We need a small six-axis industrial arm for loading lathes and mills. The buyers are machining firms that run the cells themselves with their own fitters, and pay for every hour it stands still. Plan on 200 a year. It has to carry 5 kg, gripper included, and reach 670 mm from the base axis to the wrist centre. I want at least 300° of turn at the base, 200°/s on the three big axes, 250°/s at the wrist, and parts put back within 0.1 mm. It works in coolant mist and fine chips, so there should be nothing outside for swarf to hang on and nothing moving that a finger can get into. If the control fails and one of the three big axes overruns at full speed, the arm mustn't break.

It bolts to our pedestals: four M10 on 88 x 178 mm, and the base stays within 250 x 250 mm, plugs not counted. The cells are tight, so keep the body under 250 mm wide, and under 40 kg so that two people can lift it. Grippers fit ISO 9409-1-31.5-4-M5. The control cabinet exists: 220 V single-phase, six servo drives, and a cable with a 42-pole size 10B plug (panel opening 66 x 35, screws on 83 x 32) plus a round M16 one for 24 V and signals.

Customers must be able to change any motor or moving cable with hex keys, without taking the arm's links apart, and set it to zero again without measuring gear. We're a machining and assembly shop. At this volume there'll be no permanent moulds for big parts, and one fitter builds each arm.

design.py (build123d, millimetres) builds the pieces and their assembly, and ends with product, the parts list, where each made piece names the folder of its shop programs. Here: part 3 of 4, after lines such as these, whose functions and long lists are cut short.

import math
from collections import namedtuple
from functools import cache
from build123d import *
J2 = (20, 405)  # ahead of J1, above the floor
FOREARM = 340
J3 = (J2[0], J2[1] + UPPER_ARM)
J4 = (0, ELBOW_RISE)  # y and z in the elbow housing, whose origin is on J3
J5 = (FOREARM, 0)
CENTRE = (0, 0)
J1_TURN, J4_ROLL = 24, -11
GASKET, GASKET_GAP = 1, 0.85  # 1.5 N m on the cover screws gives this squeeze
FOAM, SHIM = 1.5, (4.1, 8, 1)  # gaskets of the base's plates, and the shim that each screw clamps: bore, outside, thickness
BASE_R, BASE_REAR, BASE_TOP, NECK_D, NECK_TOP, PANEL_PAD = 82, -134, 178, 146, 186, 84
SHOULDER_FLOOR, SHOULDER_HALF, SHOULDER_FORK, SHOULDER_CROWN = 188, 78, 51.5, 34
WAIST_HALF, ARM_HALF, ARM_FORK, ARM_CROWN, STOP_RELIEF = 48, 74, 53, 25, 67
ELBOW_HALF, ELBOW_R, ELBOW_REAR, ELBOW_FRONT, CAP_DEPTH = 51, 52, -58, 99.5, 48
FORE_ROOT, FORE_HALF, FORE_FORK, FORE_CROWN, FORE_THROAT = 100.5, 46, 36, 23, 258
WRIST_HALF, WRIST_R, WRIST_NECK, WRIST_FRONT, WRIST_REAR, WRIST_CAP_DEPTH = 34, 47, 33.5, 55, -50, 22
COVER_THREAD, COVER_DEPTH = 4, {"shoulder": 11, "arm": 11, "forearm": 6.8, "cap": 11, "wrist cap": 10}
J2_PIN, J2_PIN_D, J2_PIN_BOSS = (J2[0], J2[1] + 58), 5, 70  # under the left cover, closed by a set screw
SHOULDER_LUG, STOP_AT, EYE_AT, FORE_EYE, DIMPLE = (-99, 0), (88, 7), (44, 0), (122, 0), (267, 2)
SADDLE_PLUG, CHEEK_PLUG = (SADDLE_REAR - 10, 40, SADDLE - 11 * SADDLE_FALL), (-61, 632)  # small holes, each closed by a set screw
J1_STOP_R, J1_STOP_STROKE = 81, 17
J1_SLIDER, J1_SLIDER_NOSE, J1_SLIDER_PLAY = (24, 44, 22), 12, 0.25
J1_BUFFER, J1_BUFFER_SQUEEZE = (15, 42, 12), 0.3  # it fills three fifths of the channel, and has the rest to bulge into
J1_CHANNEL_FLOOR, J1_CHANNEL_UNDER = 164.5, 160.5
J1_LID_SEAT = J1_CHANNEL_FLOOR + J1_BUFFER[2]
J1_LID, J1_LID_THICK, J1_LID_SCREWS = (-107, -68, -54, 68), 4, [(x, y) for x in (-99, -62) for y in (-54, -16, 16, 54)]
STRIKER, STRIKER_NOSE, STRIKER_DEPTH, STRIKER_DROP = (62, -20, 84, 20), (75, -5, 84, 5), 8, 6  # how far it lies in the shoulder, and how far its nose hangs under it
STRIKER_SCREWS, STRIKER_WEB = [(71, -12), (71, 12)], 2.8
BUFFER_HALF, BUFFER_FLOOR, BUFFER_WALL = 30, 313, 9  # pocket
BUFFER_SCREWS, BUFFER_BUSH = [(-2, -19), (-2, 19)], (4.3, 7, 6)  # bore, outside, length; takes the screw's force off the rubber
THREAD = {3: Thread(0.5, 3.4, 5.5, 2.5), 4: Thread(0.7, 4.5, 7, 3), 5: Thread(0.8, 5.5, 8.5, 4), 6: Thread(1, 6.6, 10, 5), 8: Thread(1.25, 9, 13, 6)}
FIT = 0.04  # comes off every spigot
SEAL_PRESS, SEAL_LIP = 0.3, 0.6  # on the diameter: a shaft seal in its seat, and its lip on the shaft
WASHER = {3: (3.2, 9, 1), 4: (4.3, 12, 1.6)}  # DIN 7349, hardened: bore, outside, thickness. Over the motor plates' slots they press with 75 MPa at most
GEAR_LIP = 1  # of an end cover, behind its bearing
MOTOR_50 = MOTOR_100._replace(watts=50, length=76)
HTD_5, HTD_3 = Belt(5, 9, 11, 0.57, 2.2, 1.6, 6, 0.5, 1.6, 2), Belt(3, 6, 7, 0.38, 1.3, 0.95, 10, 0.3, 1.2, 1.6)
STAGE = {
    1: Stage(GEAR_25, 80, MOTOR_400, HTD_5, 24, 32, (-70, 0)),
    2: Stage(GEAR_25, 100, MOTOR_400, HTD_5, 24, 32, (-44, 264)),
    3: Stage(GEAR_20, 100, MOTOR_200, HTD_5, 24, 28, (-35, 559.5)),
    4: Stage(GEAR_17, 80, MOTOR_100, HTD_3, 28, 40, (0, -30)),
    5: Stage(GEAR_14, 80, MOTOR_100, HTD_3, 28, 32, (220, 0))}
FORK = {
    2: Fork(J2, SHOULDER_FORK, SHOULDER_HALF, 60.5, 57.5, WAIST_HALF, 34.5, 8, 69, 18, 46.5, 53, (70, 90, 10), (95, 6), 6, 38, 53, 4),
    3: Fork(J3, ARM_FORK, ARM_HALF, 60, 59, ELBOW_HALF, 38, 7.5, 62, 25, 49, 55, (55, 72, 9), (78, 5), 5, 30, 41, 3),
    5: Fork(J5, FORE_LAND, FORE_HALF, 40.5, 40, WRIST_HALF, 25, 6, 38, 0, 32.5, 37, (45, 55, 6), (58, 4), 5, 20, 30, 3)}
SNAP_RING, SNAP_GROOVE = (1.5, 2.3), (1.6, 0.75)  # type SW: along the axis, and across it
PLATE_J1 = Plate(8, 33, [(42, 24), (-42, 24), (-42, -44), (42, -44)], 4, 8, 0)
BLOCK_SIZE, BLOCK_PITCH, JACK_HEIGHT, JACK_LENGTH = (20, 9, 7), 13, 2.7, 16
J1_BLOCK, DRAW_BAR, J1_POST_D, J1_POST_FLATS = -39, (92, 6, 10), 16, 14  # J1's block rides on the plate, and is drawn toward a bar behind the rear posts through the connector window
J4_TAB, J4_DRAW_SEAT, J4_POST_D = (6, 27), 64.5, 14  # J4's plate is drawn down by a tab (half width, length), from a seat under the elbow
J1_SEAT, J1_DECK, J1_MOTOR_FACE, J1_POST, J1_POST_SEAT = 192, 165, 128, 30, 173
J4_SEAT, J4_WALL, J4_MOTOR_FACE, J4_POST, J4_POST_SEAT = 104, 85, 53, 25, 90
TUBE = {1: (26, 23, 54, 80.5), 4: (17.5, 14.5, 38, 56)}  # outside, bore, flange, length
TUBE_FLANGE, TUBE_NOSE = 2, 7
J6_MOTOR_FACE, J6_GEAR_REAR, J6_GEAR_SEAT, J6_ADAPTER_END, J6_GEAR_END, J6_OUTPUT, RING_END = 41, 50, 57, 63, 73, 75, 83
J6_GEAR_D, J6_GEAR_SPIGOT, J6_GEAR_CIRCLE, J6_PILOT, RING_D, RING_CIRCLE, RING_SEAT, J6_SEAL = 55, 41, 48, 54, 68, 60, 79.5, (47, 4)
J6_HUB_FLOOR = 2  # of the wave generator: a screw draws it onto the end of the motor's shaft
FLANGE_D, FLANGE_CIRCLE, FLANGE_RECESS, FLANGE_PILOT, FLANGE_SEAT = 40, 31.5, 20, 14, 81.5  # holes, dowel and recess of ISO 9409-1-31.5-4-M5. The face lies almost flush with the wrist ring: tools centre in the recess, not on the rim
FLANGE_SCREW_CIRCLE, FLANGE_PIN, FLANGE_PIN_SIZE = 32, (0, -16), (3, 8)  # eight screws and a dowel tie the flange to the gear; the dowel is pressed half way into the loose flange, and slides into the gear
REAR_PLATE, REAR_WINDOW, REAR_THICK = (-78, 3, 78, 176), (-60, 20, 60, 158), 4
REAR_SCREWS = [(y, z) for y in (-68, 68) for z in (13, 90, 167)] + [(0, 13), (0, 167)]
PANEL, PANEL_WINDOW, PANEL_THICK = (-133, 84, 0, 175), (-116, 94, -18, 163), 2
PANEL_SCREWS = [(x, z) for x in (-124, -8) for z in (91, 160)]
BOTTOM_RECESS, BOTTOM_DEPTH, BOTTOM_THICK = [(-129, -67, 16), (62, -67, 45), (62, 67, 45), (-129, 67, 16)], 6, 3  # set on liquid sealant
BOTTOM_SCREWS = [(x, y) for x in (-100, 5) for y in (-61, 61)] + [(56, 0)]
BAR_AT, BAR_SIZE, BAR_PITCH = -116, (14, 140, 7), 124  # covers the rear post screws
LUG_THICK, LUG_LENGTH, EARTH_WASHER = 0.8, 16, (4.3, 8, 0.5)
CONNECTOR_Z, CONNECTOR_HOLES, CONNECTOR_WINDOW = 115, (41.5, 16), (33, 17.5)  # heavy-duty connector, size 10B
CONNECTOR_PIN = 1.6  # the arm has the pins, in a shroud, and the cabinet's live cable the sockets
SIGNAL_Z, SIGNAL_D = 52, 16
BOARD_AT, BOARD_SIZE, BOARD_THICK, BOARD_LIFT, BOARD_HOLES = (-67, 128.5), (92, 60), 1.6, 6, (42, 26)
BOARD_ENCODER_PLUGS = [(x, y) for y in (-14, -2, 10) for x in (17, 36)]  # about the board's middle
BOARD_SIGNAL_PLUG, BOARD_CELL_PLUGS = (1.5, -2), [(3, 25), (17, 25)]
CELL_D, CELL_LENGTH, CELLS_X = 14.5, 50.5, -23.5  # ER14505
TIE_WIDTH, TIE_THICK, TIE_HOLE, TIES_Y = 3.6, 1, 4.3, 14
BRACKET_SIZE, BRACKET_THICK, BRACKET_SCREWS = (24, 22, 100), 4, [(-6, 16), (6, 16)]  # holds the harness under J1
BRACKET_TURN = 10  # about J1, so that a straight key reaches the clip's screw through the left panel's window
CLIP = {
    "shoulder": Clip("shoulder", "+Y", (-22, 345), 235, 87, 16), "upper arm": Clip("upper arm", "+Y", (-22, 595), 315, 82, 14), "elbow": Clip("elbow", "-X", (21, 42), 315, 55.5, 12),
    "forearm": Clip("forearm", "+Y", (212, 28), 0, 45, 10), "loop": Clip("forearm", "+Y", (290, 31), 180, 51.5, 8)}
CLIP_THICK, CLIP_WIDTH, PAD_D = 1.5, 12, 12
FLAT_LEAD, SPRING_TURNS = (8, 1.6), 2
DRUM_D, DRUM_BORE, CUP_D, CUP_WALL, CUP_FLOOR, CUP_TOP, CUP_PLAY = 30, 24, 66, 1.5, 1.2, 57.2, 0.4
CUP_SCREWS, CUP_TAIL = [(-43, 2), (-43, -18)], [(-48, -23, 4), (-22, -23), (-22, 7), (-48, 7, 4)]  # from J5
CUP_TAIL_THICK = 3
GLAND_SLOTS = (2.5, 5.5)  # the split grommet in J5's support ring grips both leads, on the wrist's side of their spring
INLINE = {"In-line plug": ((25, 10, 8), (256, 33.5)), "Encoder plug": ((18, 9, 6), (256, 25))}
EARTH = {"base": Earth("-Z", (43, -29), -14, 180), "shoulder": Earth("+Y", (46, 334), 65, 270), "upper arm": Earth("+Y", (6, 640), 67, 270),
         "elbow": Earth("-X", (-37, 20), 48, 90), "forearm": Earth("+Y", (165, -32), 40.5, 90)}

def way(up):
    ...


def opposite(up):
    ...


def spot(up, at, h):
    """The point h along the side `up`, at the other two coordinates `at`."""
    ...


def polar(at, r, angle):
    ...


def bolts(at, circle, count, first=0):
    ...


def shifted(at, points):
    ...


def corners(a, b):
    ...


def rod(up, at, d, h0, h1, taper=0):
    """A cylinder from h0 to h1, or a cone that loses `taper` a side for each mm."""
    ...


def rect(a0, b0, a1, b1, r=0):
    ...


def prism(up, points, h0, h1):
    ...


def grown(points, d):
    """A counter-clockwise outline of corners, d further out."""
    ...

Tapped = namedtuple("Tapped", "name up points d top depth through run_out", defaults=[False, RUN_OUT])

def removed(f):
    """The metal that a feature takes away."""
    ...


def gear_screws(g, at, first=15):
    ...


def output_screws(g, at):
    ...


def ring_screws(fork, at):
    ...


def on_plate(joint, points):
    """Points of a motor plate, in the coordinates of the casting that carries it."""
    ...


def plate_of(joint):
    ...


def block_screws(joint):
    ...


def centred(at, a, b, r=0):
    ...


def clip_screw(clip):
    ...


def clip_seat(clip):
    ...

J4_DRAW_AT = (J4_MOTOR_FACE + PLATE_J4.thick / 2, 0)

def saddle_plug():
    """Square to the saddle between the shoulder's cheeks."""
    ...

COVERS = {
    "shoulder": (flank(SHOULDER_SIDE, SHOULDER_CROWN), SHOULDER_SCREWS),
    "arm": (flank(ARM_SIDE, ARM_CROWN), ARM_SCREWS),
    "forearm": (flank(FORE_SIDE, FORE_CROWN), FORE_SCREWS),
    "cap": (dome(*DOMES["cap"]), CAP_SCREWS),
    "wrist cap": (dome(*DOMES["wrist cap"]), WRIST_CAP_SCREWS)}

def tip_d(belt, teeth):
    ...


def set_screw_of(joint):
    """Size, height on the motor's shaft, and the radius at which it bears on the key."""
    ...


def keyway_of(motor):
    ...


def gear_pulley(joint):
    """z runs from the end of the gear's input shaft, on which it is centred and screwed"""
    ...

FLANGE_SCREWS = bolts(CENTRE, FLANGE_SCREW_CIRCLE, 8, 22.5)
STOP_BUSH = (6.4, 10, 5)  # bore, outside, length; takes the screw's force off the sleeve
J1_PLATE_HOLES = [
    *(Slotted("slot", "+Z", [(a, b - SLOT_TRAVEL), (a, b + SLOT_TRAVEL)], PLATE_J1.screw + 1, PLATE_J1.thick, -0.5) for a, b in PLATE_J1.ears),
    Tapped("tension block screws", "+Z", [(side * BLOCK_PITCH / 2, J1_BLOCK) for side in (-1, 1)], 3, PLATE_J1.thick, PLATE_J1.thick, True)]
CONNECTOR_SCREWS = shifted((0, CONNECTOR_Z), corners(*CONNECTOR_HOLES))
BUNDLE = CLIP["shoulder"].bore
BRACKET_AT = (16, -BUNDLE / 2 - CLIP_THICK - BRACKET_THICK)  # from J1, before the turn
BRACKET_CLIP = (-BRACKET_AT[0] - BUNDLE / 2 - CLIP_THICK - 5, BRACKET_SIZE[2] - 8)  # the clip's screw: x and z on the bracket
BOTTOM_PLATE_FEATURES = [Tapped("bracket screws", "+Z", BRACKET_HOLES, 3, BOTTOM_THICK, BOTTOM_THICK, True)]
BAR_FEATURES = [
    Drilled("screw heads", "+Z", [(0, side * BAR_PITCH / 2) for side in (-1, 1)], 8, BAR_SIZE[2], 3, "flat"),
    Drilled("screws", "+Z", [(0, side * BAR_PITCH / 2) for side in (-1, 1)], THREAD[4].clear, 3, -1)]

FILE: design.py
# ================================================================ bought parts, to their catalogue sizes
def hexagon(up, at, flats, h0, h1):
    return prism(up, bolts(at, flats / math.cos(math.radians(30)), 6), h0, h1)


def revolved(profile, holes=(), extras=()):
    with BuildPart() as piece:
        with BuildSketch(Plane.XZ):
            Polygon(*profile, align=None)
        revolve(axis=Axis.Z)
        if extras:
            add(list(extras))
        if holes:
            add(list(holes), mode=Mode.SUBTRACT)
    return piece.part


def ring_profile(bore, d, z0, z1):
    return [(bore / 2, z0), (d / 2, z0), (d / 2, z1), (bore / 2, z1)]


@cache
def make_screw(kind, d, length):
    t = THREAD[d]
    shank = [(0, -length), (0.38 * d, -length), (d / 2, 0.12 * d - length), (d / 2, -0.62 * d * (kind == "ISO10642"))]
    head = {
        "ISO4762": [(t.head / 2, 0), (t.head / 2, 0.9 * d), (0.45 * t.head, d), (0, d)],
        "ISO7380": [(0.95 * d, 0), (0.95 * d, 0.08 * d), (0.8 * d, 0.3 * d), (0.4 * d, 0.55 * d), (0, 0.55 * d)],
        "ISO10642": [(1.12 * d, 0), (0, 0)],
        "ISO4026": [(0, 0)]}[kind]
    key, deep = {"ISO4762": (t.key, 0.55 * d), "ISO7380": (0.62 * d, 0.35 * d), "ISO10642": (0.62 * d, 0.44 * d), "ISO4026": (d / 2, 0.48 * d)}[kind]
    return revolved(shank + head, [hexagon("+Z", CENTRE, key, head[-1][1] - deep, d + 1)])


def gear_tapped(g, inverted):
    """The threads in a gear's output face and in the end of its input shaft."""
    end = stub_end(g, inverted)
    return ([Tapped("output", "+Z", output_screws(g, CENTRE), g.screw, g.out_length, 2 * g.screw + 0.5)],
            [Tapped("pulley", "+Z" if inverted else "-Z", bolts(CENTRE, g.stub_circle, g.stub_count), 3, abs(end), 7)])


def stub_end(g, inverted):
    """Where the input shaft ends: beyond the output face on J1 and J4, else beyond the flange."""
    return g.out_length + {25: 17, 17: 13}[g.size] if inverted else -g.flange - {25: 4, 20: 4, 14: 2}[g.size]


def input_bearings(g):
    """Where the input shaft's two bearings begin, in the rear and in the front cover."""
    return GEAR_LIP - g.flange, g.out_length - GEAR_LIP - g.bearing[2]


@cache
def make_gear(g, inverted=False):
    """Housing, flexspline, circular spline and wave generator. z = 0 is the flange's seat, and the output lies toward +z."""
    pitch_r, out, shaft, top, back = round(g.size * 1.27, 1), g.out_d / 2 - FIT / 2, g.shaft / 2 - FIT / 2, g.out_length, -g.flange
    race, roller, play, inside = (back + g.cover + 2.5) / 2, (g.circle - g.out_d) / 4 - g.screw / 2 + 0.6, 0.05, back + g.cover
    (journal, seat), width, (rear, front) = (d / 2 for d in g.bearing[:2]), g.bearing[2], input_bearings(g)
    housing = revolved(
        [(seat - 1, back), (g.d / 2 - FIT / 2, back), (g.d / 2 - FIT / 2, -0.5), (g.d / 2 - 0.5, 0), (out + play, 0), (out + play, race + roller), (out + play + roller, race),
         (out + play, race - roller), (out + play, inside), (seat + 1.5, inside), (seat + 1.5, rear + width), (seat, rear + width), (seat, rear), (seat - 1, rear)],
        [rod("+Z", at, THREAD[g.screw].clear, back - 1, 1) for at in gear_screws(g, CENTRE, 0)])
    flexspline = revolved([(pitch_r - 0.8, inside), (out + play, inside), (out + play, inside + 0.8), (pitch_r, inside + 0.8), (pitch_r, front - 0.5), (pitch_r - 0.8, front - 0.5)])
    output, pulley = gear_tapped(g, inverted)
    spline = revolved(
        [(pitch_r + 1, inside + 1.5), (out, inside + 1.5), (out, race - roller), (out + roller, race), (out, race + roller), (out, top - 2), (out - 1, top), (seat - 1, top), (seat - 1, front + width),
         (seat, front + width), (seat, front), (pitch_r + play, front), (pitch_r + play, 0), (pitch_r + 1, 0)], removed(output[0]))
    low, high = (rear, stub_end(g, True)) if inverted else (stub_end(g, False), front + width)
    stub = [(shaft, low), (shaft, rear)] * (not inverted), [(shaft, front + width), (shaft, high)] * inverted
    generator = revolved(
        [(g.bore / 2, low), *stub[0], (journal, rear), (journal, rear + width), (journal + 1, rear + width), (journal + 1, 0), (pitch_r - 0.8 - play, 0), (pitch_r - 0.8 - play, front - 1),
         (journal + 1, front - 1), (journal + 1, front), (journal, front), (journal, front + width), *stub[1], (g.bore / 2, high)], removed(pulley[0]))
    return housing, flexspline, spline, generator


J6_OUTPUT_TAPPED = [Tapped("flange", "+Z", FLANGE_SCREWS, 3, J6_OUTPUT, 6)]
J6_SHAFT_END = J6_MOTOR_FACE + MOTOR_50.shaft_length
J6_SHAFT_TAPPED = [Tapped("end screw", "+Z", [CENTRE], 3, MOTOR_50.shaft_length, 7)]


@cache
def make_wrist_gear():
    """Housing with the circular spline, flexspline cup with the output, and wave generator, along z from the wrist centre.
    The generator is keyed, and its end screw is driven through the bore of the output."""
    rear, a, b, c, r, spigot, m = J6_GEAR_REAR, J6_GEAR_SEAT, J6_GEAR_END, J6_OUTPUT, J6_GEAR_D / 2 - FIT / 2, J6_GEAR_SPIGOT / 2 - FIT / 2, MOTOR_50
    housing = revolved([(17.85, rear), (spigot - 0.5, rear), (spigot, rear + 0.5), (spigot, a), (r - 0.5, a), (r, a + 0.5), (r, b), (20.05, b), (20.05, b - 1.5), (21.55, b - 3), (20.05, b - 4.5), (20.05, a + 6),
                        (18.4, a + 6), (18.4, rear + 6), (17.85, rear + 6)], [rod("+Z", at, THREAD[3].clear, a - 1, b + 1) for at in bolts(CENTRE, J6_GEAR_CIRCLE, 8, 22.5)])
    output = revolved([(17.2, rear + 0.5), (17.8, rear + 0.5), (17.8, a + 7), (20, a + 7), (20, b - 4.5), (21.5, b - 3), (20, b - 1.5), (20, c), (FLANGE_PILOT / 2, c), (FLANGE_PILOT / 2, a + 9), (17.2, a + 9)],
                      [*removed(J6_OUTPUT_TAPPED[0]), rod("+Z", FLANGE_PIN, FLANGE_PIN_SIZE[0] + FIT, c - FLANGE_PIN_SIZE[1] / 2 - 1, c + 1)])
    (width, depth), end, clear = keyway_of(m), J6_SHAFT_END + J6_HUB_FLOOR, THREAD[3].clear / 2
    generator = revolved([(m.shaft / 2, rear + 0.5), (17.15, rear + 0.5), (17.15, rear + 6), (6.5, rear + 6), (6.5, end), (clear, end), (clear, J6_SHAFT_END), (m.shaft / 2, J6_SHAFT_END)],
                         [prism("+Z", rect(0, -width / 2, depth, width / 2), rear, J6_SHAFT_END - 1)])
    return housing, output, generator


def motor_plugs(m):
    """Middles of the power and the encoder plug, which stand on the motor's +y side."""
    return [(side * m.square / 10, m.square / 2 + (3 if m.square == 60 else 1.5), m.encoder + 5 - m.length) for side in (-1, 1)]


@cache
def make_motor(m):
    """Stator, brake, encoder and rotor. z = 0 is the mounting face, and the shaft points to +z."""
    half, shaft, drum = m.square / 2, m.shaft / 2, 0.27 * m.square
    brake_at, encoder_at = m.encoder + m.brake - m.length, m.encoder - m.length
    section = rect(-half, -half, half, half, m.corner)

    def casing(z0, z1, room):
        reliefs = [rod("+Z", at, THREAD[m.screw].head + 1, z0 - 1, min(z1 + 1, -m.flange)) for at in bolts(CENTRE, m.circle, 4, 45)]
        reliefs += [prism("+Z", rect(min(a, 2 * a), min(b, 2 * b), max(a, 2 * a), max(b, 2 * b)), z0 - 1, min(z1 + 1, -m.flange)) for a, b in bolts(CENTRE, m.circle - 4, 4, 45)]
        return prism("+Z", section, z0, z1).cut(*reliefs).cut(room)

    with BuildPart() as stator:
        add(casing(brake_at, 0, rod("+Z", CENTRE, 2 * drum + 1, brake_at + 6, -9)))
        add(rod("+Z", CENTRE, m.spigot - FIT, -1, 2.5))
        add([rod("+Z", CENTRE, m.shaft + 0.06, brake_at - 1, 4), *(rod("+Z", at, THREAD[m.screw].clear, -m.flange - 1, 4) for at in bolts(CENTRE, m.circle, 4, 45))], mode=Mode.SUBTRACT)
    with BuildPart() as brake:
        add(casing(encoder_at, brake_at, rod("+Z", CENTRE, 2 * drum + 5, brake_at - 5, brake_at + 1)))
        add(rod("+Z", CENTRE, m.shaft + 1, encoder_at - 1, brake_at), mode=Mode.SUBTRACT)
        add([prism("+Z", rect(x - abs(x) + 0.5, half - 1, x + abs(x) - 0.5, 2 * y - half, 0.8), z - 5, z + 5) for x, y, z in motor_plugs(m)])
    encoder = revolved([(0, -m.length), (half - 5, -m.length), (half - 3, 2 - m.length), (half - 3, encoder_at), (shaft + 0.5, encoder_at), (shaft + 0.5, encoder_at - 3), (drum + 1, encoder_at - 3), (drum + 1, encoder_at - 9), (0, encoder_at - 9)])
    r = shaft - FIT / 4
    rotor = revolved(
        [(0, encoder_at - 6), (drum, encoder_at - 6), (drum, encoder_at - 5), (r, encoder_at - 5), (r, brake_at - 4), (drum + 2, brake_at - 4), (drum + 2, brake_at - 1), (r, brake_at - 1),
         (r, brake_at + 6.05), (drum, brake_at + 6.05), (drum, -9.05), (r, -9.05), (r, m.shaft_length - 0.5), (r - 0.5, m.shaft_length), (0, m.shaft_length)],
        removed(J6_SHAFT_TAPPED[0]) if m is MOTOR_50 else (), extras=[prism("+Z", rect(0, FIT / 2 - m.key / 2, shaft + 0.4 * m.key, m.key / 2 - FIT / 2), 8, m.shaft_length - 2)])
    return stator.part, brake.part, encoder, rotor


def axis_of(joint):
    return {1: CENTRE, 4: J4}.get(joint) or FORK[joint].axis


def centres(joint):
    return math.dist(axis_of(joint), STAGE[joint].motor_at)


def make_belt(joint):
    """From the motor's pulley at the origin to the gear's on +x, with teeth only where it runs free"""
    s, span = STAGE[joint], centres(joint)
    belt, small, large = s.belt, tip_d(s.belt, s.small) / 2, tip_d(s.belt, s.large) / 2
    angle = math.degrees(math.acos((small - large) / span))

    def loop(d):
        a, b = polar(CENTRE, small + d, angle), polar((span, 0), large + d, angle)
        with BuildLine() as line:
            Line(a, b)
            ThreePointArc(b, (span + large + d, 0), (b[0], -b[1]))
            Line((b[0], -b[1]), (a[0], -a[1]))
            ThreePointArc((a[0], -a[1]), (-small - d, 0), a)
        return Face(Wire(line.edges()))

    outer, inner = loop(belt.back), loop(0.02)
    a, b = Vector(*polar(CENTRE, small + 0.2, angle)), Vector(*polar((span, 0), large + 0.2, angle))
    run = [a + (b - a).normalized() * d for d in range(14, int(span) - 14, belt.pitch)]
    with BuildPart() as piece:
        with BuildSketch():
            add(outer)
            add(inner, mode=Mode.SUBTRACT)
            with Locations([(p.X, side * p.Y) for p in run for side in (-1, 1)]):
                RegularPolygon(0.85 * belt.root, 6)
        extrude(amount=belt.width / 2, both=True)
    return piece.part


@cache
def make_bearing(bore, d, width):
    """Outer and inner ring of a sealed thin ball bearing."""
    mid, half, ball, gap = (bore + d) / 4, width / 2, 0.15 * (d - bore), 0.06 * (d - bore)
    race, seal = ball - gap + 0.05, mid + gap - 0.05
    outer = revolved([(mid + gap, 0), (d / 2, 0), (d / 2, width), (mid + gap, width), (mid + gap, half + race), (mid + ball + 0.05, half), (mid + gap, half - race)])
    inner = revolved([(bore / 2, 0), (mid - gap, 0), (mid - gap, 0.5), (seal, 0.5), (seal, half - race), (mid + ball, half), (seal, half + race), (seal, width - 0.5),
                      (mid - gap, width - 0.5), (mid - gap, width), (bore / 2, width)])
    return outer, inner


def make_seal(shaft, d, width):
    """As sold: larger than its seat, and with its lip inside the shaft's diameter."""
    outside, lip = (d + SEAL_PRESS) / 2, (shaft - SEAL_LIP) / 2
    return revolved([(outside, 0), (outside, width), (d / 2 - 1, width), (d / 2 - 1, 1), (shaft / 2 + 1.2, 1), (shaft / 2 + 1.2, width - 1), (lip, width - 1), (lip, width - 1.6), (shaft / 2 + 0.5, 0)])


def make_snap_ring(joint):
    (thick, wide), floor = SNAP_RING, FORK[joint].bearing[0] - 2 * SNAP_GROOVE[1]
    return revolved(ring_profile(floor, floor + 2 * wide, 0, thick), [prism("+Z", rect(0, -2, floor, 2), -1, 2)])


def make_cable_bush(joint):
    """A split rubber sleeve that grips in a support ring's bore; its collar lies on z = 0. The slit is left off"""
    k = FORK[joint]
    r, end = k.bore / 2, -k.web
    if joint == 5:
        return revolved([(0, end), (r - 0.3, end), (r + 0.15, end + 1), (r + 0.15, 0), (r + 1.5, 0), (r + 1.5, 1.2), (0, 1.2)], [prism("+Z", centred((x, 0), FLAT_LEAD[1] - 0.1, FLAT_LEAD[0], 0.7), end - 1, 2) for x in GLAND_SLOTS])
    return revolved([(r - 1.2, end), (r - 0.3, end), (r + 0.15, end + 1), (r + 0.15, 0), (r + 1.5, 0), (r + 1.5, 1.2), (r - 0.5, 1.2), (r - 1.2, 0.5)])


def make_clip(bore):
    """Rubber-lined P-clip: the screw at the origin, the loop toward -y round an axis along x. Band and lining are one solid"""
    t = CLIP_THICK
    at = (-bore / 2 - t - 5, bore / 2 + t)
    with BuildPart() as clip:
        add(rod("+X", at, bore + 2 * t, -CLIP_WIDTH / 2, CLIP_WIDTH / 2))
        add(prism("+Z", [(-CLIP_WIDTH / 2, at[0] + 1), (CLIP_WIDTH / 2, at[0] + 1), (CLIP_WIDTH / 2, 6, 5), (-CLIP_WIDTH / 2, 6, 5)], 0, 2))
        add([rod("+X", at, bore, -CLIP_WIDTH, CLIP_WIDTH), rod("+Z", CENTRE, THREAD[4].clear, -1, 3)], mode=Mode.SUBTRACT)
    return clip.part


def make_connector():
    """Bulkhead housing, insert and locking lever of size 10B. The panel's face is z = 0, and x runs along the connector.
    The lever stands open and has no joint, the pins are one with the insert, and the housing's own gasket is part of its flange"""
    with BuildPart() as housing:
        add(prism("+Z", rect(-46.5, -22, 46.5, 22, 4), 0, 4))
        add(prism("+Z", rect(-36, -21, 36, 21, 5), 3, 29))
        add(rod("+X", (-9, 21), 5, -39.5, 39.5))
        add([rod(up, (-9, 21), 6.5, 37.9, 40.5) for up in ("+X", "-X")])
        add([prism("+Z", rect(-32, -17, 32, 17, 2), -1, 30), *(rod("+Z", at, THREAD[4].clear, -1, 5) for at in corners(*CONNECTOR_HOLES))], mode=Mode.SUBTRACT)
    with BuildPart() as insert:
        add(prism("+Z", rect(-32, -17, 32, 17, 2), -4, 24))
        add(prism("+Z", rect(-30, -15, 30, 15, 1), 16, 25), mode=Mode.SUBTRACT)
        add([rod("+Z", (x, y), CONNECTOR_PIN, 15, 23) for x in range(-24, 25, 8) for y in (-12.5, -7.5, -2.5, 2.5, 7.5, 12.5)])
    cheek = [(-20, 19, 7), (-3, 10, 6), (42, 22, 1), (42, 33, 1), (12, 54, 7), (-4, 50, 4), (1, 41, 3), (-4, 32, 3)]
    with BuildPart() as lever:
        add([prism(up, cheek, 36.2, 37.8) for up in ("+X", "-X")])
        add(prism("+X", rect(40, 22.5, 42, 32.5), -37, 37))
        add([rod("+X", (-9, 21), 5, -45, 45), rod("+X", (10, 31), 5, -45, 45)], mode=Mode.SUBTRACT)
    return housing.part, insert.part, lever.part


def make_signal_plug():
    """Round 14-pole panel connector with its mated plug and cable clamp, and its nut. The panel's face is z = 0."""
    r = SIGNAL_D / 2
    body = revolved([(0, -9), (r, -9), (r, 0), (r + 1.5, 0), (r + 1.5, 2), (r, 2), (r, 5), (r + 1, 5), (r + 1, 11), (r - 1, 12), (r - 1, 23), (r, 23), (r, 26), (r - 2.5, 27), (r - 2.5, 35), (3, 35), (3, 28), (0, 28)],
                    extras=[prism("+Z", rect(-2.5, -8, 2.5, 8, 1), 29, 34.5).cut(rod("+Z", CENTRE, 7, 28, 36)),
                            *(rod("+X", (y, 31.8), 3.8, -4.5, 4.5) for y in (-5.8, 5.8))])
    return body, hexagon("+Z", CENTRE, 19, -REAR_THICK - 3, -REAR_THICK).cut(rod("+Z", CENTRE, SIGNAL_D, -9, 0))


def make_inline_plug(name):
    """A keyed plug in its socket along x, with the latch on its +y side"""
    length, wide, thick = INLINE[name][0]
    with BuildPart() as plug:
        Box(length, wide, thick)
        with Locations((0, wide / 2, 0)):
            Box(length / 2, 3, thick / 2)
    return plug.part


def make_cell():
    return revolved([(0, 0), (CELL_D / 2, 0), (CELL_D / 2, CELL_LENGTH - 1.5), (2.2, CELL_LENGTH - 1.5), (2.2, CELL_LENGTH), (0, CELL_LENGTH)])


def make_tie(width, depth, back):
    """Round what lies toward -y, and round its carrier, which is `back` thick. Its head is left off"""
    r = depth / 2 - 0.01
    loop = [(-width / 2, -depth, r), (width / 2, -depth, r), (width / 2, back), (-width / 2, back)]
    return prism("+Z", grown(loop, TIE_THICK), -TIE_WIDTH / 2, TIE_WIDTH / 2).cut(prism("+Z", loop, -TIE_WIDTH, TIE_WIDTH))


BUSH_TAPPED = [Tapped("board screw", "+Z", [CENTRE], 3, BOARD_LIFT, BOARD_LIFT - 0.6)]


def make_weld_bush():
    return revolved([(0, 0), (3.25, 0), (3.25, 0.8), (2.5, 0.8), (2.5, BOARD_LIFT), (0, BOARD_LIFT)], [rod("+Z", CENTRE, 3, 0.6, BOARD_LIFT)])


def make_earth_lug():
    """Ring terminal; its barrel points to +x."""
    barrel = rod("+X", (0, 2), 4, LUG_LENGTH / 2, LUG_LENGTH)
    return revolved(ring_profile(4.3, 8, 0, LUG_THICK), extras=[prism("+Z", rect(3, -1.5, LUG_LENGTH / 2 + 1, 1.5), 0.2, LUG_THICK), barrel])


# ================================================================ where every copy stands
FRAME = {"base": Location(), "shoulder": Rot(0, 0, J1_TURN), "upper arm": Rot(0, 0, J1_TURN)}
FRAME["elbow"] = FRAME["upper arm"] * Pos(J3[0], 0, J3[1])
FRAME["forearm"] = FRAME["elbow"] * Pos(0, *J4) * Rot(J4_ROLL, 0, 0)
FRAME["wrist"] = FRAME["flange"] = FRAME["forearm"] * Pos(FOREARM, 0, 0)
LINKS = list(FRAME)  # joint n turns LINKS[n] on LINKS[n - 1]
HUB_AT = {2: J2, 3: CENTRE, 5: CENTRE}
SHAFT_WAY = {1: "+Z", 2: "-Y", 3: "-Y", 4: "+X", 5: "-Y"}
MOTOR_FACE = {1: J1_MOTOR_FACE, 4: J4_MOTOR_FACE, **{n: k.motor_face for n, k in FORK.items()}}
Copy = namedtuple("Copy", "name piece tag body place")
COPIES, MOTOR_PLACE = [], {}


def point(link, *xyz):
    return (FRAME[link] * Pos(*xyz)).position


def heading(link, up):
    return point(link, *(way(up) if isinstance(up, str) else up)) - point(link, 0, 0, 0)


def axial(link, up, at, h, turn=0):
    """On a link, at height h, with z toward `up` and x turned by `turn`."""
    return FRAME[link] * Plane(spot(up, at, h), spot(up, polar(CENTRE, 1, turn), 0), way(up)).location


def stand(piece, tag, body, *places):
    for place in places:
        COPIES.append(Copy(f"{piece}-{sum(c.piece == piece for c in COPIES) + 1}", piece, tag, body, place))


def screws(size, tag, link, up, points, seat, kind="Screw"):
    stand(f"{kind} {size}", tag, link, *(axial(link, up, at, seat) for at in points))


def washered(d, length, tag, link, up, points, seat):
    screws(f"M{d}", f"{tag} washers", link, up, points, seat, "Washer")
    screws(f"M{d}x{length}", f"{tag} screws", link, up, points, seat + WASHER[d][2])


def named(*tags):
    return [c.name for tag in tags for c in COPIES if c.tag == tag]


def one(piece, tag):
    return next(c.name for c in COPIES if c.tag == tag and piece in c.piece)


def placed(piece, solid):
    return [c.place * solid for c in COPIES if c.piece == piece]


def stand_motor(n, m, place, screw):
    MOTOR_PLACE[n], link = place, LINKS[n - 1]
    for part in ("stator", "brake", "encoder", "rotor"):
        stand(f"Motor {m.watts} W {part}", f"J{n} motor", f"J{n} rotor" if part == "rotor" else link, place)
    stand(f"Screw {screw}", f"J{n} motor screws", link, *(place * Pos(*at, -m.flange) * Rot(180, 0, 0) for at in bolts(CENTRE, m.circle, 4, 45)))

def stand_drive(n):
    """Motor, plate, belt stage and gear of joints 1 to 5."""
    s, link, turning, up, face, plate = STAGE[n], LINKS[n - 1], LINKS[n], SHAFT_WAY[n], MOTOR_FACE[n], plate_of(n)
    g, axis, inverted, out = s.gear, axis_of(n), n in (1, 4), opposite(up)
    seat = {1: J1_SEAT, 4: J4_SEAT}.get(n) or FORK[n].seat
    carrier, carrier_axis, first = (turning, CENTRE, 15) if inverted else (link, axis, FORK[n].first)
    for part in ("gear housing", "flexspline"):
        stand(f"J{n} {part}", f"J{n} gear", carrier, axial(carrier, out, carrier_axis, -seat, first))
    holder, holder_axis = (link, axis) if inverted else (turning, HUB_AT[n])
    stand(f"J{n} circular spline", f"J{n} gear", holder, axial(holder, out, holder_axis, -seat))
    stand(f"J{n} wave generator", f"J{n} gear", f"J{n} input", axial(link, out, axis, -seat))
    for body, at in zip((carrier, holder), input_bearings(g)):
        stand(f"J{n} input bearing outer ring", f"J{n} gear", body, axial(link, out, axis, at - seat))
        stand(f"J{n} input bearing inner ring", f"J{n} gear", f"J{n} input", axial(link, out, axis, at - seat))
    screws({25: "M4x35", 20: "M3x25", 17: "M3x25", 14: "M3x20"}[g.size], f"J{n} gear screws", carrier, out if inverted else up, gear_screws(g, carrier_axis, first), -seat if inverted else seat + g.flange)
    screws({25: "M4x16", 20: "M3x12", 17: "M3x12", 14: "M3x10"}[g.size], f"J{n} output screws", holder, out, output_screws(g, holder_axis), -({1: J1_DECK, 4: J4_WALL}.get(n) or FORK[n].hub_wall))

    end, (_, teeth, holes) = seat - stub_end(g, inverted), gear_pulley(n)
    pulley = axial(link, out, axis, -end) if inverted else axial(link, up, axis, end)
    stand(f"J{n} gear pulley", f"J{n} pulley", f"J{n} input", pulley)
    stand("Screw M3x12" if s.belt is HTD_5 else "Screw M3x8", f"J{n} pulley screws", f"J{n} input", *(pulley * Pos(*at, holes[0].top) for at in holes[0].points))

    stand_motor(n, s.motor, axial(link, up, s.motor_at, face, {2: -90, 3: -90, 5: 90}.get(n, 0)), "M5x16" if n == 1 else "M5x12" if s.motor.square == 60 else f"M3x{s.motor.flange + plate.thick}")
    size, height, radius = set_screw_of(n)
    stand(f"Motor pulley {s.belt.pitch}M", f"J{n} motor pulley", f"J{n} rotor", MOTOR_PLACE[n])
    stand(f"Set screw M{size}x{size + 1}", f"J{n} set screw", f"J{n} rotor", MOTOR_PLACE[n] * Pos(radius + size + 1, 0, height) * Rot(0, 90, 0))
    across, along = (spot(up, p, 0) - spot(up, s.motor_at, 0) for p in on_plate(n, [(1, 0), (0, 1)]))
    normal = across.cross(along * (-1 if n == 2 else 1))
    stand({1: "J1 motor plate", 4: "J4 motor plate"}.get(n, f"Motor plate {s.motor.square}"), f"J{n} plate", link,
          FRAME[link] * Plane(spot(up, s.motor_at, face + plate.thick * (normal.dot(way(up)) < 0)), across, normal).location)
    belt_at = (face + s.motor.shaft_length - s.belt.face / 2 + end - (teeth.top + teeth.floor) / 2) / 2  # midway between both pulleys' teeth
    stand(f"J{n} belt", f"J{n} belt", link, axial(link, up, s.motor_at, belt_at, math.degrees(math.atan2(axis[1] - s.motor_at[1], axis[0] - s.motor_at[0]))))

    ears = on_plate(n, plate.ears)
    if inverted:
        length, post_seat = {1: (J1_POST, J1_POST_SEAT), 4: (J4_POST, J4_POST_SEAT)}[n]
        stand(f"Post {length}", f"J{n} posts", link, *(axial(link, up, at, face + plate.thick) for at in ears))
        screws("M4x16", f"J{n} post screws", link, up, ears, post_seat)
        washered(plate.screw, 20 if n == 1 else 14, f"J{n} plate", link, out, ears, -face)
        stand(f"J{n} cable tube", f"J{n} tube", turning, axial(turning, up, CENTRE, seat + g.flange + TUBE_FLANGE - TUBE[n][3]))
        return
    k = FORK[n]
    washered(plate.screw, 14 if plate.screw == 4 else 10, f"J{n} plate", link, up, ears, face + plate.thick)
    block_at, jack_at = on_plate(n, [(0, plate.block), (0, plate.half + JACK_LENGTH)])
    stand("Tension block", f"J{n} block", link, FRAME[link] * Plane(spot(up, block_at, face), across, way(up)).location)
    stand(f"Set screw M3x{JACK_LENGTH}", f"J{n} jack screw", link, FRAME[link] * Plane(spot(up, jack_at, face + JACK_HEIGHT), across, along).location)
    screws("M3x12", f"J{n} block screws", link, up, block_screws(n), face + BLOCK_SIZE[2])
    stand(f"J{n} shaft seal", f"J{n} seal", link, axial(link, out, axis, -k.seat))  # its lip faces the dirt, and the gear enters from its back
    stand(f"J{n} bearing outer ring", f"J{n} bearing", link, axial(link, "+Y", axis, k.bearing_at))
    stand(f"J{n} bearing inner ring", f"J{n} bearing", turning, axial(link, "+Y", axis, k.bearing_at))
    stand(f"J{n} support ring", f"J{n} ring", turning, axial(turning, "+Y", HUB_AT[n], 0))
    stand(f"J{n} snap ring", f"J{n} snap ring", turning, axial(turning, "+Y", HUB_AT[n], k.bearing_at + k.bearing[2]))
    screws("M4x12" if k.ring_screw == 4 else "M3x10", f"J{n} ring screws", turning, "+Y", ring_screws(k, HUB_AT[n]), k.ring_at + k.web)
    stand(f"Cable bush {k.bore}", f"J{n} bush", turning, axial(turning, "+Y", HUB_AT[n], k.ring_at + k.web))


def stand_draw_screws():
    """The tensioners of J1 and J4."""
    top, (block_at,) = J1_MOTOR_FACE + PLATE_J1.thick, on_plate(1, [(0, J1_BLOCK)])
    bar_at = min(x for x, _ in on_plate(1, PLATE_J1.ears)) - (J1_POST_FLATS + DRAW_BAR[1]) / 2
    stand("Tension block", "J1 block", "base", axial("base", "+Z", block_at, top, 90))
    screws("M3x12", "J1 block screws", "base", "+Z", on_plate(1, J1_PLATE_HOLES[-1].points), top + BLOCK_SIZE[2])
    stand("J1 draw bar", "J1 draw bar", "base", axial("base", "+Z", (bar_at, 0), top, 90))
    screws("M3x25", "J1 draw screw", "base", "-X", [(0, top + JACK_HEIGHT)], DRAW_BAR[1] / 2 - bar_at)
    screws("M3x16", "J4 draw screw", "elbow", "-Z", [J4_DRAW_AT], J4_DRAW_SEAT)


def stand_stops():
    """The end stops of J1 and J2."""
    stand("J1 stop slider", "J1 slider", "base", Pos(-J1_STOP_R, 0, J1_CHANNEL_FLOOR))
    stand("J1 buffer", "J1 buffers", "base", *(Pos(-J1_STOP_R, side * (J1_SLIDER[1] + J1_BUFFER[1] - J1_BUFFER_SQUEEZE) / 2, J1_CHANNEL_FLOOR) for side in (-1, 1)))
    stand("J1 stop lid", "J1 lid", "base", Pos(0, 0, J1_LID_SEAT))
    screws("M4x12", "J1 lid screws", "base", "+Z", J1_LID_SCREWS, J1_LID_SEAT + J1_LID_THICK, "Countersunk screw")
    stand("J1 striker", "J1 striker", "shoulder", axial("shoulder", "+Z", CENTRE, SHOULDER_FLOOR))
    screws("M5x12", "J1 striker screws", "shoulder", "-Z", STRIKER_SCREWS, STRIKER_WEB - STRIKER_DEPTH - SHOULDER_FLOOR)
    stand("J2 buffer", "J2 buffer", "shoulder", FRAME["shoulder"])
    stand("Buffer bush", "J2 buffer bushes", "shoulder", *(axial("shoulder", "+Z", at, BUFFER_FLOOR) for at in BUFFER_SCREWS))
    washered(4, 16, "J2 buffer", "shoulder", "+Z", BUFFER_SCREWS, BUFFER_FLOOR + BUFFER_BUSH[2])


def lug_place(link):
    up, at, seat, turn = EARTH[link]
    return axial(link, up, at, seat + EARTH_WASHER[2], turn)


def stand_harness_parts():
    for name, c in CLIP.items():
        stand(f"Cable clip {c.bore}", f"{name} clip", c.link, axial(c.link, c.up, clip_screw(c), clip_seat(c), c.heading + 180))
        screws("M4x8", f"{name} clip screw", c.link, c.up, [clip_screw(c)], clip_seat(c) + 2)
    for link in EARTH:
        for piece, part, lift in (("Earth washer", "washer", -EARTH_WASHER[2]), ("Earth lug", "lug", 0), ("Screw M4x8", "screw", LUG_THICK)):
            stand(piece, f"{link} earth {part}", link, lug_place(link) * Pos(0, 0, lift))
    for piece, (_, at) in INLINE.items():
        stand(piece, "J6 plugs", "forearm", FRAME["forearm"] * Pos(spot("+Y", at, CLIP["loop"].height)))
    stand("J5 cable drum", "J5 drum", "wrist", axial("wrist", "+Y", CENTRE, 0))
    stand("J5 cable cup", "J5 cup", "forearm", axial("forearm", "+Y", J5, 0))
    screws("M3x8", "J5 cup screws", "forearm", "+Y", shifted(J5, CUP_SCREWS), FORE_HALF + CUP_TAIL_THICK)


def earthed_screws(size, tag, up, points, seat, kind="Screw"):
    """The screws of a plate on the base. A toothed washer under the first bites through the coat and earths the plate."""
    stand("Earth washer", f"{tag} washer", "base", axial("base", up, points[0], seat))
    screws(size, tag, "base", up, points[:1], seat + EARTH_WASHER[2], kind)
    screws(size, tag, "base", up, points[1:], seat, kind)


def stand_cover(kind, piece, gasket, link, up, rim):
    """A cover on its gasket, which the screws squeeze to GASKET_GAP."""
    flat = "-Y" if up[1] == "Y" else "+X"  # the side from which the outline is drawn
    stand(gasket, f"{piece} gasket", link, axial(link, flat, CENTRE, rim if up == flat else -rim - GASKET))
    stand(piece, piece, link, FRAME[link] * Pos(way(up) * (rim + GASKET_GAP)))
    for at in COVERS[kind][1]:
        length = max(n for n in (12, 16, 20, 25) if n - at[2] - GASKET_GAP < COVER_DEPTH[kind] - 1.1)
        screws(f"M{COVER_THREAD}x{length}", f"{piece} screws", link, up, [at], rim + GASKET_GAP + at[2])


SIDE_COVERS = [("shoulder", "Shoulder", "shoulder", SHOULDER_HALF), ("arm", "Upper arm", "upper arm", ARM_HALF), ("forearm", "Forearm", "forearm", FORE_HALF)]
PANEL_SEAT, REAR_FACE = PANEL_PAD + SHIM[2], BASE_REAR - SHIM[2] - REAR_THICK
BOARD = axial("base", "+Y", BOARD_AT, BOARD_LIFT - PANEL_SEAT)
CELLS_AT = [(CELLS_X + side * CELL_D / 2, -CELL_LENGTH / 2, BOARD_THICK + CELL_D / 2) for side in (-1, 1)]  # their minus ends, on the board


def stand_all():
    for piece, link in zip(("Base", "Shoulder", "Upper arm", "Elbow housing", "Forearm", "Wrist body"), LINKS):
        stand(piece, piece, link, FRAME[link])
    for n in STAGE:
        stand_drive(n)
    stand_draw_screws()
    stand_stops()
    stand_harness_parts()

    hand = axial("wrist", "+X", CENTRE, 0)
    stand_motor(6, MOTOR_50, axial("wrist", "+X", CENTRE, J6_MOTOR_FACE, -90), "M3x12")
    stand("J6 adapter", "J6 adapter", "wrist", hand)
    stand("J6 gear housing", "J6 gear", "wrist", hand)
    stand("J6 flexspline", "J6 gear", "flange", hand)
    stand("J6 wave generator", "J6 gear", "J6 rotor", hand * Rot(0, 0, -90))
    stand("Screw M3x8", "J6 end screw", "J6 rotor", hand * Pos(0, 0, J6_SHAFT_END + J6_HUB_FLOOR))
    stand("Dowel 3x8", "flange dowel", "flange", hand * Pos(*FLANGE_PIN, J6_OUTPUT - FLANGE_PIN_SIZE[1] / 2))
    screws("M3x25", "J6 gear screws", "wrist", "+X", bolts(CENTRE, J6_GEAR_CIRCLE, 8, 22.5), J6_GEAR_END)
    stand("Tool flange", "Tool flange", "flange", hand)
    screws("M3x12", "flange screws", "flange", "+X", FLANGE_SCREWS, FLANGE_SEAT)
    stand("Wrist ring", "Wrist ring", "wrist", hand)
    stand("J6 shaft seal", "J6 seal", "wrist", hand * Pos(0, 0, RING_END - 2 - J6_SEAL[1]))
    screws("M3x30", "wrist ring screws", "wrist", "+X", bolts(CENTRE, RING_CIRCLE, 8, 22.5), RING_SEAT)
    stand("Stop sleeve", "Stop sleeve", "elbow", axial("elbow", "-Y", STOP_AT, ELBOW_HALF))
    stand("Stop bush", "Stop bush", "elbow", axial("elbow", "-Y", STOP_AT, ELBOW_HALF))
    stand("Washer M6", "stop washer", "elbow", axial("elbow", "-Y", STOP_AT, ELBOW_HALF + STOP_BUSH[2]))
    screws("M6x16", "stop screw", "elbow", "-Y", [STOP_AT], ELBOW_HALF + STOP_BUSH[2] + 1.6)
    screws("M6x6", "zeroing plug", "shoulder", "+Y", [J2_PIN], J2_PIN_BOSS, "Set screw")
    stand("Set screw M4x5", "saddle plug", "shoulder", FRAME["shoulder"] * saddle_plug())
    screws("M4x5", "cheek plug", "upper arm", "+Y", [CHEEK_PLUG], FORK[3].floor - 0.5, "Set screw")

    for kind, name, link, rim in SIDE_COVERS:
        for side, up in (("right", "-Y"), ("left", "+Y")):
            stand_cover(kind, f"{name} cover {side}", f"{name} gasket", link, up, rim)
    stand_cover("cap", "Elbow cap", "Cap gasket", "elbow", "-X", -ELBOW_REAR)
    stand_cover("wrist cap", "Wrist cap", "Wrist gasket", "wrist", "-X", -WRIST_REAR)

    stand("Zero bar", "Zero bar", "base", Pos(BAR_AT, 0, BASE_TOP - 1))
    screws("M4x10", "bar screws", "base", "+Z", shifted((BAR_AT, 0), BAR_FEATURES[0].points), BASE_TOP - 1 + BAR_FEATURES[0].floor)
    for up in ("-Y", "+Y"):
        stand("Panel gasket", f"panel gasket {up}", "base", axial("base", "-Y", CENTRE, PANEL_PAD if up == "-Y" else -PANEL_PAD - FOAM))
        stand("Shim", f"panel shims {up}", "base", *(axial("base", up, at, PANEL_PAD) for at in PANEL_SCREWS))
        stand("Side panel", f"panel {up}", "base", axial("base", "-Y", CENTRE, PANEL_SEAT if up == "-Y" else -PANEL_SEAT - PANEL_THICK))
        earthed_screws("M4x8", f"panel screws {up}", up, PANEL_SCREWS, PANEL_SEAT + PANEL_THICK, "Button screw")
    outside = -REAR_FACE
    stand("Connector plate gasket", "rear gasket", "base", axial("base", "+X", CENTRE, BASE_REAR - FOAM))
    stand("Shim", "rear shims", "base", *(axial("base", "-X", at, -BASE_REAR) for at in REAR_SCREWS))
    stand("Connector plate", "Connector plate", "base", axial("base", "+X", CENTRE, -outside))
    earthed_screws("M4x12", "connector plate screws", "-X", REAR_SCREWS, outside)
    for part in ("housing", "insert", "lever"):
        stand(f"Connector {part}", "connector", "base", axial("base", "-X", (0, CONNECTOR_Z), outside, 180))
    screws("M4x8", "connector screws", "base", "-X", CONNECTOR_SCREWS, outside + 4)
    for piece in ("Signal connector", "Signal connector nut"):
        stand(piece, piece, "base", axial("base", "-X", (0, SIGNAL_Z), outside))

    stand("Bottom plate", "Bottom plate", "base", Pos(0, 0, BOTTOM_DEPTH - BOTTOM_THICK))
    earthed_screws("M4x8", "bottom screws", "-Z", BOTTOM_SCREWS, BOTTOM_THICK - BOTTOM_DEPTH, "Button screw")
    bracket = axial("base", "+Z", CENTRE, BOTTOM_DEPTH, BRACKET_TURN) * Pos(*BRACKET_AT, 0)
    stand("Cable bracket", "Cable bracket", "base", bracket)
    screws("M3x8", "bracket screws", "base", "+Z", BOTTOM_PLATE_FEATURES[0].points, BOTTOM_DEPTH + BRACKET_THICK)
    trunk_clip = bracket * Plane(spot("+Y", BRACKET_CLIP, BRACKET_THICK), (0, 0, -1), (0, 1, 0)).location
    stand(f"Cable clip {BUNDLE}", "trunk clip", "base", trunk_clip)
    stand("Screw M4x8", "trunk clip screw", "base", trunk_clip * Pos(0, 0, 2))
    stand("Weld bush", "weld bushes", "base", *(BOARD * Pos(*at, -BOARD_LIFT) for at in corners(*BOARD_HOLES)))
    stand("Encoder board", "Encoder board", "base", BOARD)
    stand("Screw M3x6", "board screws", "base", *(BOARD * Pos(*at, BOARD_THICK) for at in corners(*BOARD_HOLES)))
    stand("Backup cell", "cells", "base", *(BOARD * Pos(*at) * Rot(-90, 0, 0) for at in CELLS_AT))
    stand("Cell tie", "cell ties", "base", *(BOARD * Pos(CELLS_X, side * TIES_Y, BOARD_THICK) * Rot(-90, 0, 0) for side in (-1, 1)))


# ================================================================ harness
# From the base to the forearm a lead has neither jacket nor braid. It is a bunch of single cores and twisted pairs of robot grade: strands of 0.08 in ETFE,
# loose and greased between the clamps, so that each core twists on its own. The trunk is clamped with every joint in the middle of its range, and has a slack loop at each:
#   J1 170 degrees in 472 mm, J2 118 in 380, J3 125 in 370, J4 190 in 525: about 360 degrees a metre at most, which strains the outermost core by 0.1%.
def along_clip(link, distance):
    c = CLIP[link]
    return tuple(spot(c.up, polar(c.at, distance, c.heading), c.height))


# The trunk in each link: the radius of its bends, its corners up to the clip, whether it runs with the clip's direction, and its corners from there to the next joint.
Stretch = namedtuple("Stretch", "radius before sense after")
TRUNK_FOOT = (0, 0, 100)
TRUNK = {
    "shoulder": Stretch(40, [(0, 0, 268), (28, 69, 278), (7, 91, 212), (-72, 75, 214), along_clip("shoulder", 75)], -1, [(J2[0], CLIP["shoulder"].height, J2[1])]),
    "upper arm": Stretch(40, [(J2[0], -13, J2[1]), (10, -13, 531), along_clip("upper arm", 43)], -1, [along_clip("upper arm", -55), (-45, 84, 693), (J3[0], 85, J3[1])]),
    "elbow": Stretch(31, [(0, -25, 0), (-10, -25, 53), along_clip("elbow", -37)], 1, [along_clip("elbow", 25), (-29, 21, -57), (-78, -22, -43), (-106, *J4)]),
    "forearm": Stretch(34, [(158, 0, 0), along_clip("forearm", -36)], 1, [])}
# Each lead's place in a stretch: the earth wire that leaves the link, power and encoder of that link's motor, those of the following ones, and last the earth wire that arrives.
SEATS = {
    "shoulder": [(-5.6, 3.8), (2.6, -4.8), (5.8, -1.5), (-1.9, 3.4), (5.5, 2.4), (-1.8, -5.7), (-1.7, -1.1), (-5.9, 0.6), (-5, -3.3), (2.2, 0.2), (2.6, 5.2), (-0.3, 6.7)],
    "upper arm": [(1.8, 1.1), (-2.8, 3.6), (5, 0.7), (0.5, -5), (-1, -0.5), (-5, -0.3), (-3.3, -3.8), (4, -3.1), (2.9, 4.1), (0.2, 5.8)],
    "elbow": [(-2.6, 4), (1.1, -3.8), (0, 0), (-3.9, 1), (-2.8, -2.9), (3.9, -1), (2.4, 3.2), (-0.5, 4.7)],
    "forearm": [(2, 2.2), (-2.8, 1), (-1.3, -2.7), (2.5, -1.7), (-1, 3.6)]}
# Behind its link's clip a lead lies still. A branch is how far it runs straight on, its corners from there, and its straight into the plug: power, then encoder.
BRANCH = {
    2: [(7, (-3, 100, 378), (21, 98, 347), 56), (37, (-40, 66, 365), (-29, 69, 314), 36)],
    3: [(24, (-43, 50, 599), 24), (12, (-56, 66, 594), 22)],
    4: [(9, (-46, 38, 22), 14), (15, (-52, 20, 2), 9)],
    5: [(20, (228, 60, 5), 20), (25, (224, 64, 2), 17)],
    6: [(7, 6), (10, 6)]}
# The earth wire runs from lug to lug. It passes each clip on its way to the lug, and again on its way on: the branch behind the clip, then the one before it.
EARTH_BRANCH = {
    "shoulder": [(11, (1, 78, 345), (30, 70, 309)), (9, (30, 70, 290))],
    "upper arm": [(7, (-32, 64, 615)), (8, (0, 66, 588))],
    "elbow": [(17, (-55, 3, 18), (-52, -20, 45)), (9, (-51, -32, 60))],
    "forearm": [(21, (220, 58, 11), (180, 49, -4)), ()]}
BEND = 3.1  # cable diameters, where a lead lies still
Corner = namedtuple("Corner", "link at reach", defaults=[None])  # reach: how far before and behind it the bend runs


def corner(link, *xyz):
    return Corner(link, point(link, *xyz))


@cache
def trunk():
    """The corners of the bundle's middle, each with the two directions across it, the way that it arrives, and whether it is a clip's end."""
    nodes = [(corner("base", *TRUNK_FOOT), None)]
    for link, s in TRUNK.items():
        ends = [along_clip(link, side * s.sense * CLIP_WIDTH / 2) for side in (-1, 1)]
        nodes += [(corner(link, *p), r) for points, r in ((s.before, s.radius), (ends, 0), (s.after, s.radius)) for p in points]
    ways = [(b.at - a.at).normalized() for (a, _), (b, _) in zip(nodes, nodes[1:])]
    sides, out = [heading("shoulder", "+X"), heading("shoulder", "+Y")], []
    for (c, r), before, after in zip(nodes, ways[:1] + ways, ways + ways[-1:]):
        mitre = (before + after).normalized()
        sides = [side - before * (side.dot(mitre) / before.dot(mitre)) for side in sides]
        out.append((c._replace(reach=r and r * math.tan(math.radians(before.get_angle(mitre)))), sides, before, r == 0))
        sides = [side - after * side.dot(after) for side in sides]
    return out


def in_trunk(lead, link):
    """A lead's corners in one link: those before the clip, the clip's two ends, and those behind it. All leads bend about the same centres."""
    parts = [], [], []
    for c, sides, before, gripped in trunk():
        if c.link == link:
            a, b = SEATS.get(link, SEATS["shoulder"])[lead]
            offset = sides[0] * a + sides[1] * b
            parts[1 if gripped else 2 * bool(parts[1])].append(Corner(link, c.at + offset, c.reach and c.reach + offset.dot(before)))
    return parts


def branch(ends, straight, *points):
    """From a clip straight on, and then through the points."""
    a, b = ends
    return [Corner(b.link, b.at + (b.at - a.at).normalized() * straight), *(corner(b.link, *p) for p in points)]


def cable(d, colour, corners_):
    """A lead that runs straight from corner to corner and rounds each."""
    first, last = corners_[0], corners_[-1]
    through = [[first.link, first.at, (corners_[1].at - first.at).normalized()]]
    for p, (link, q, reach), r in zip(corners_, corners_[1:], corners_[2:]):
        u, v = (q - p.at).normalized(), (r.at - q).normalized()
        half = math.radians(u.get_angle(v)) / 2
        if half < 0.12:
            through.append([link, q, (u + v).normalized()])
            continue
        reach = reach or max(BEND * d * math.tan(half), 4)
        bulge = reach / math.tan(half) * (1 / math.cos(half) - 1)
        through += [[link, q - u * reach, u], *([[link, q + (v - u).normalized() * bulge, (u + v).normalized()]] if half > 0.45 else []), [link, q + v * reach, v]]
    through.append([last.link, last.at, (last.at - corners_[-2].at).normalized()])
    return {"d": d, "finish": f"{colour} plastic", "through": [[link, *([round(x, 3) for x in w] for w in (p, t))] for link, p, t in through]}


def plug_end(k, side, beyond=0):
    (length, _, _), (x, z) = list(INLINE.values())[k]
    return corner("forearm", x + side * (length / 2 + beyond), CLIP["loop"].height, z)


def wrist_lead(k):
    """From its plug through the last clip and the clock spring into the drum, where it is folded toward the grommet, and on to the J6 motor."""
    clip, thick, steps, short = CLIP["loop"], FLAT_LEAD[1], 8 * SPRING_TURNS, 15  # it leaves the drum so many degrees before the top
    outer, inner, x, socket = clip.at[1] + (0.5 - k) * thick, DRUM_D / 2 + (1.6 - k) * thick, GLAND_SLOTS[1 - k], motor_plugs(MOTOR_50)[k]
    step, low, spiral = (360 * SPRING_TURNS - short) / steps, MOTOR_50.square / 2 + (0.6 + k) * thick, []
    for i in range(steps):
        r, half = outer + (inner - outer) * i / (steps - 1), math.radians(step / 2)
        a, b = polar(J5, r / math.cos(half), 90 - step * (i + 0.5))
        spiral.append(Corner("forearm" if i < steps / 2 else "wrist", point("forearm", a, clip.height, b), 0.9 * r * math.tan(half)))
    slot = (inner + x * math.sin(math.radians(short))) / math.cos(math.radians(short))
    return [
        plug_end(k, 1), *(corner("forearm", clip.at[0] + side * CLIP_WIDTH / 2, clip.height, outer) for side in (-1, 1)), *spiral,
        *(corner("wrist", *p) for p in ((x, clip.height, slot), (x, clip.height, 0), (x, low, 0), (J6_MOTOR_FACE + socket[2] + 5, low, -socket[0])))]


def harness():
    def plug(n, k, dx=0, dy=0, dz=0):
        m = STAGE[n].motor if n in STAGE else MOTOR_50
        return Corner(LINKS[n - 1], (MOTOR_PLACE[n] * Pos(Vector(motor_plugs(m)[k]) + Vector(dx, dy, dz))).position)

    def base(*points):
        return [corner("base", *p) for p in points]

    def board(*points):
        return [Corner("base", (BOARD * Pos(*p)).position) for p in points]

    def hanging(socket, out, low):
        """From a socket on the board down into a loop, which lets the panel come off."""
        start, bend = board((*socket, top), (*socket, out))
        return [start, bend, corner("base", bend.at.X, bend.at.Y, low)]

    def from_insert(y, z, foot, low):
        return base((insert, y, z), (-114, y, z), (-114, 52, z), (-26, 52, low), (foot.X, foot.Y, low))

    def barrel(link, length=18):
        return [Corner(link, (lug_place(link) * Pos(along, 0, 2)).position) for along in (LUG_LENGTH + length, LUG_LENGTH)]

    insert, top, leads = REAR_FACE + 4, BOARD_THICK + 1, []
    for n in range(2, 7):
        for k in range(2):
            lead, colour, links = 2 * n + k - 15, "green" if k else "orange", LINKS[1:min(n, 5)]  # motor leads are counted from the end of SEATS
            foot, pin, row = in_trunk(lead, "base")[0][0].at, 101 + 4.5 * (n - 2), (n - 2) // 2
            start = hanging(BOARD_ENCODER_PLUGS[n - 2], 25 - 4.5 * row, 66 - 4.5 * row) + base((foot.X, foot.Y, 66 - 4.5 * row)) if k else from_insert(4, pin, foot, pin - 65)
            run = [c for part in [part for link in links for part in in_trunk(lead, link)][:-1] for c in part]
            *way_there, lead_in = BRANCH[n][k]
            end = [plug_end(k, -1, lead_in), plug_end(k, -1)] if n == 6 else [plug(n, k, 0, 0.7, -5 - lead_in), plug(n, k, 0, 0.7, -5)]
            leads.append(cable(5 if n < 4 and not k else 4, colour, start + run + branch(run[-2:], *way_there) + end))
            if n == 6:
                leads.append(cable(FLAT_LEAD[1], colour, wrist_lead(k)))
    start = from_insert(-4, 97, in_trunk(-1, "base")[0][0].at, 31)
    for link, (there, back) in EARTH_BRANCH.items():
        (before, ends, _), (_, again, behind) = in_trunk(-1, link), in_trunk(0, link)
        leads.append(cable(2.5, "yellow", start + before + ends + branch(ends, *there) + barrel(link, 12)))
        if back:
            start = (branch(again[::-1], *back) + barrel(link, 12))[::-1] + again + behind
    leads.append(cable(5, "orange", [*base((insert, 24, 103), (-113, 24, 103), (-104, 42, 76)), plug(1, 0, 0, 3, 26), plug(1, 0, 0, 0.5, 5)]))
    leads.append(cable(4, "green", [*hanging(BOARD_ENCODER_PLUGS[5], 16, 80), *base((-28, 38, 80)), plug(1, 1, 0, 3, 43), plug(1, 1, 0, 0.5, 5)]))
    inlet = hanging(BOARD_SIGNAL_PLUG, 22, SIGNAL_Z)[::-1]
    leads.append(cable(5.5, "green", base((insert + 5, 0, SIGNAL_Z), (-107, 0, SIGNAL_Z), (-107, inlet[0].at.Y, SIGNAL_Z)) + inlet))
    leads.append(cable(2.5, "yellow", base((insert, -24, 105), (-120, -24, 105), (-120, -42, 22), (-20, -42, 22)) + barrel("base")))
    for k, ((x, end, z), (px, py)) in enumerate(zip(CELLS_AT, BOARD_CELL_PLUGS)):
        high = 23.5 - 4 * k
        leads.append(cable(1.5, "red", board((x, -end, z), (x, 5.5 - end, z), (x, 5.5 - end, high), (px - 1.25, py, high), (px - 1.25, py, top))))
        leads.append(cable(1.5, "black", board((x, end, z), (x, end - 5.5, z), (x, end - 5.5, high + 2), (x, py - 7, high + 2), (px + 1.25, py, high + 2), (px + 1.25, py, top))))
    return leads


# ================================================================ order of assembly
def put(link, up, travel, *tags):
    return {"put": [tag for tag in tags if tag[0] == "@"] or named(*tags), "from": heading(link, up), "travel": travel}


def first(tag):
    return {"put": named(tag)}


def motor_group(n):
    link, up = LINKS[n - 1], SHAFT_WAY[n]
    sideways = (MOTOR_PLACE[n] * Pos(1, 0, 0)).position - MOTOR_PLACE[n].position
    return {"group": f"J{n} motor unit", "steps": [
        first(f"J{n} plate"), put(link, opposite(up), 40, f"J{n} motor"), put(link, opposite(up), 130, f"J{n} motor screws"),
        put(link, up, 35, f"J{n} motor pulley"), {"put": named(f"J{n} set screw"), "from": sideways, "travel": 40},
        *(put(link, up, 30, tag) for tag in ("J1 block", "J1 block screws") if n == 1)]}


def hollow_joint(n, piece):
    """J1 and J4: the gear is screwed to the turning link, and then from inside to the fixed one."""
    link, turning, up, down = LINKS[n - 1], LINKS[n], SHAFT_WAY[n], opposite(SHAFT_WAY[n])
    return [
        put(link, down, 180, f"J{n} posts"), put(link, up, 40, f"J{n} post screws"),
        {"group": f"{piece} unit", "steps": [first(piece), put(turning, down, 90, f"J{n} tube"), put(turning, down, 90, f"J{n} gear"), put(turning, down, 60, f"J{n} gear screws"),
                                             *(put(turning, down, 20, tag) for tag in ("J1 striker", "J1 striker screws") if n == 1)]},
        put(link, up, 70, f"@{piece} unit"),
        *(put(link, down, 190, f"J{n} {part}") for part in ("output screws", "pulley", "pulley screws", "belt")),
        motor_group(n), put(link, down, 190, f"@J{n} motor unit"), put(link, down, 160, f"J{n} plate washers"), put(link, down, 160, f"J{n} plate screws"),
        *(put(link, "-X" if n == 1 else "-Z", 30, tag) for tag in ["J1 draw bar"] * (n == 1) + [f"J{n} draw screw"])]


def fork_joint(n, piece, way_in):
    """J2, J3 and J5: the inner link slides into the fork, the gear comes from the right and the support ring from the left."""
    link = LINKS[n - 1]
    along = spot("-Y", on_plate(n, [(0, 1)])[0], 0) - spot("-Y", STAGE[n].motor_at, 0)
    return [
        put(link, "-Y", 40, f"J{n} seal"), put(link, way_in, 170, piece), put(link, "-Y", 60, f"J{n} gear"), put(link, "-Y", 50, f"J{n} gear screws"),
        put(link, "+Y", 150, f"J{n} output screws"),
        {"group": f"J{n} support", "steps": [first(f"J{n} ring"), put(link, "+Y", 20, f"J{n} bearing"), put(link, "+Y", 10, f"J{n} snap ring")]}, put(link, "+Y", 60, f"@J{n} support"),
        put(link, "+Y", 60, f"J{n} ring screws"),
        motor_group(n), put(link, "-Y", 160, f"@J{n} motor unit"), put(link, "-Y", 50, f"J{n} plate washers"), put(link, "-Y", 50, f"J{n} plate screws"),
        {"group": f"J{n} tensioner", "steps": [first(f"J{n} block"), put(link, along, 25, f"J{n} jack screw")]}, put(link, "-Y", 50, f"@J{n} tensioner"),
        *(put(link, "-Y", 50, f"J{n} {part}") for part in ("block screws", "belt", "pulley", "pulley screws"))]
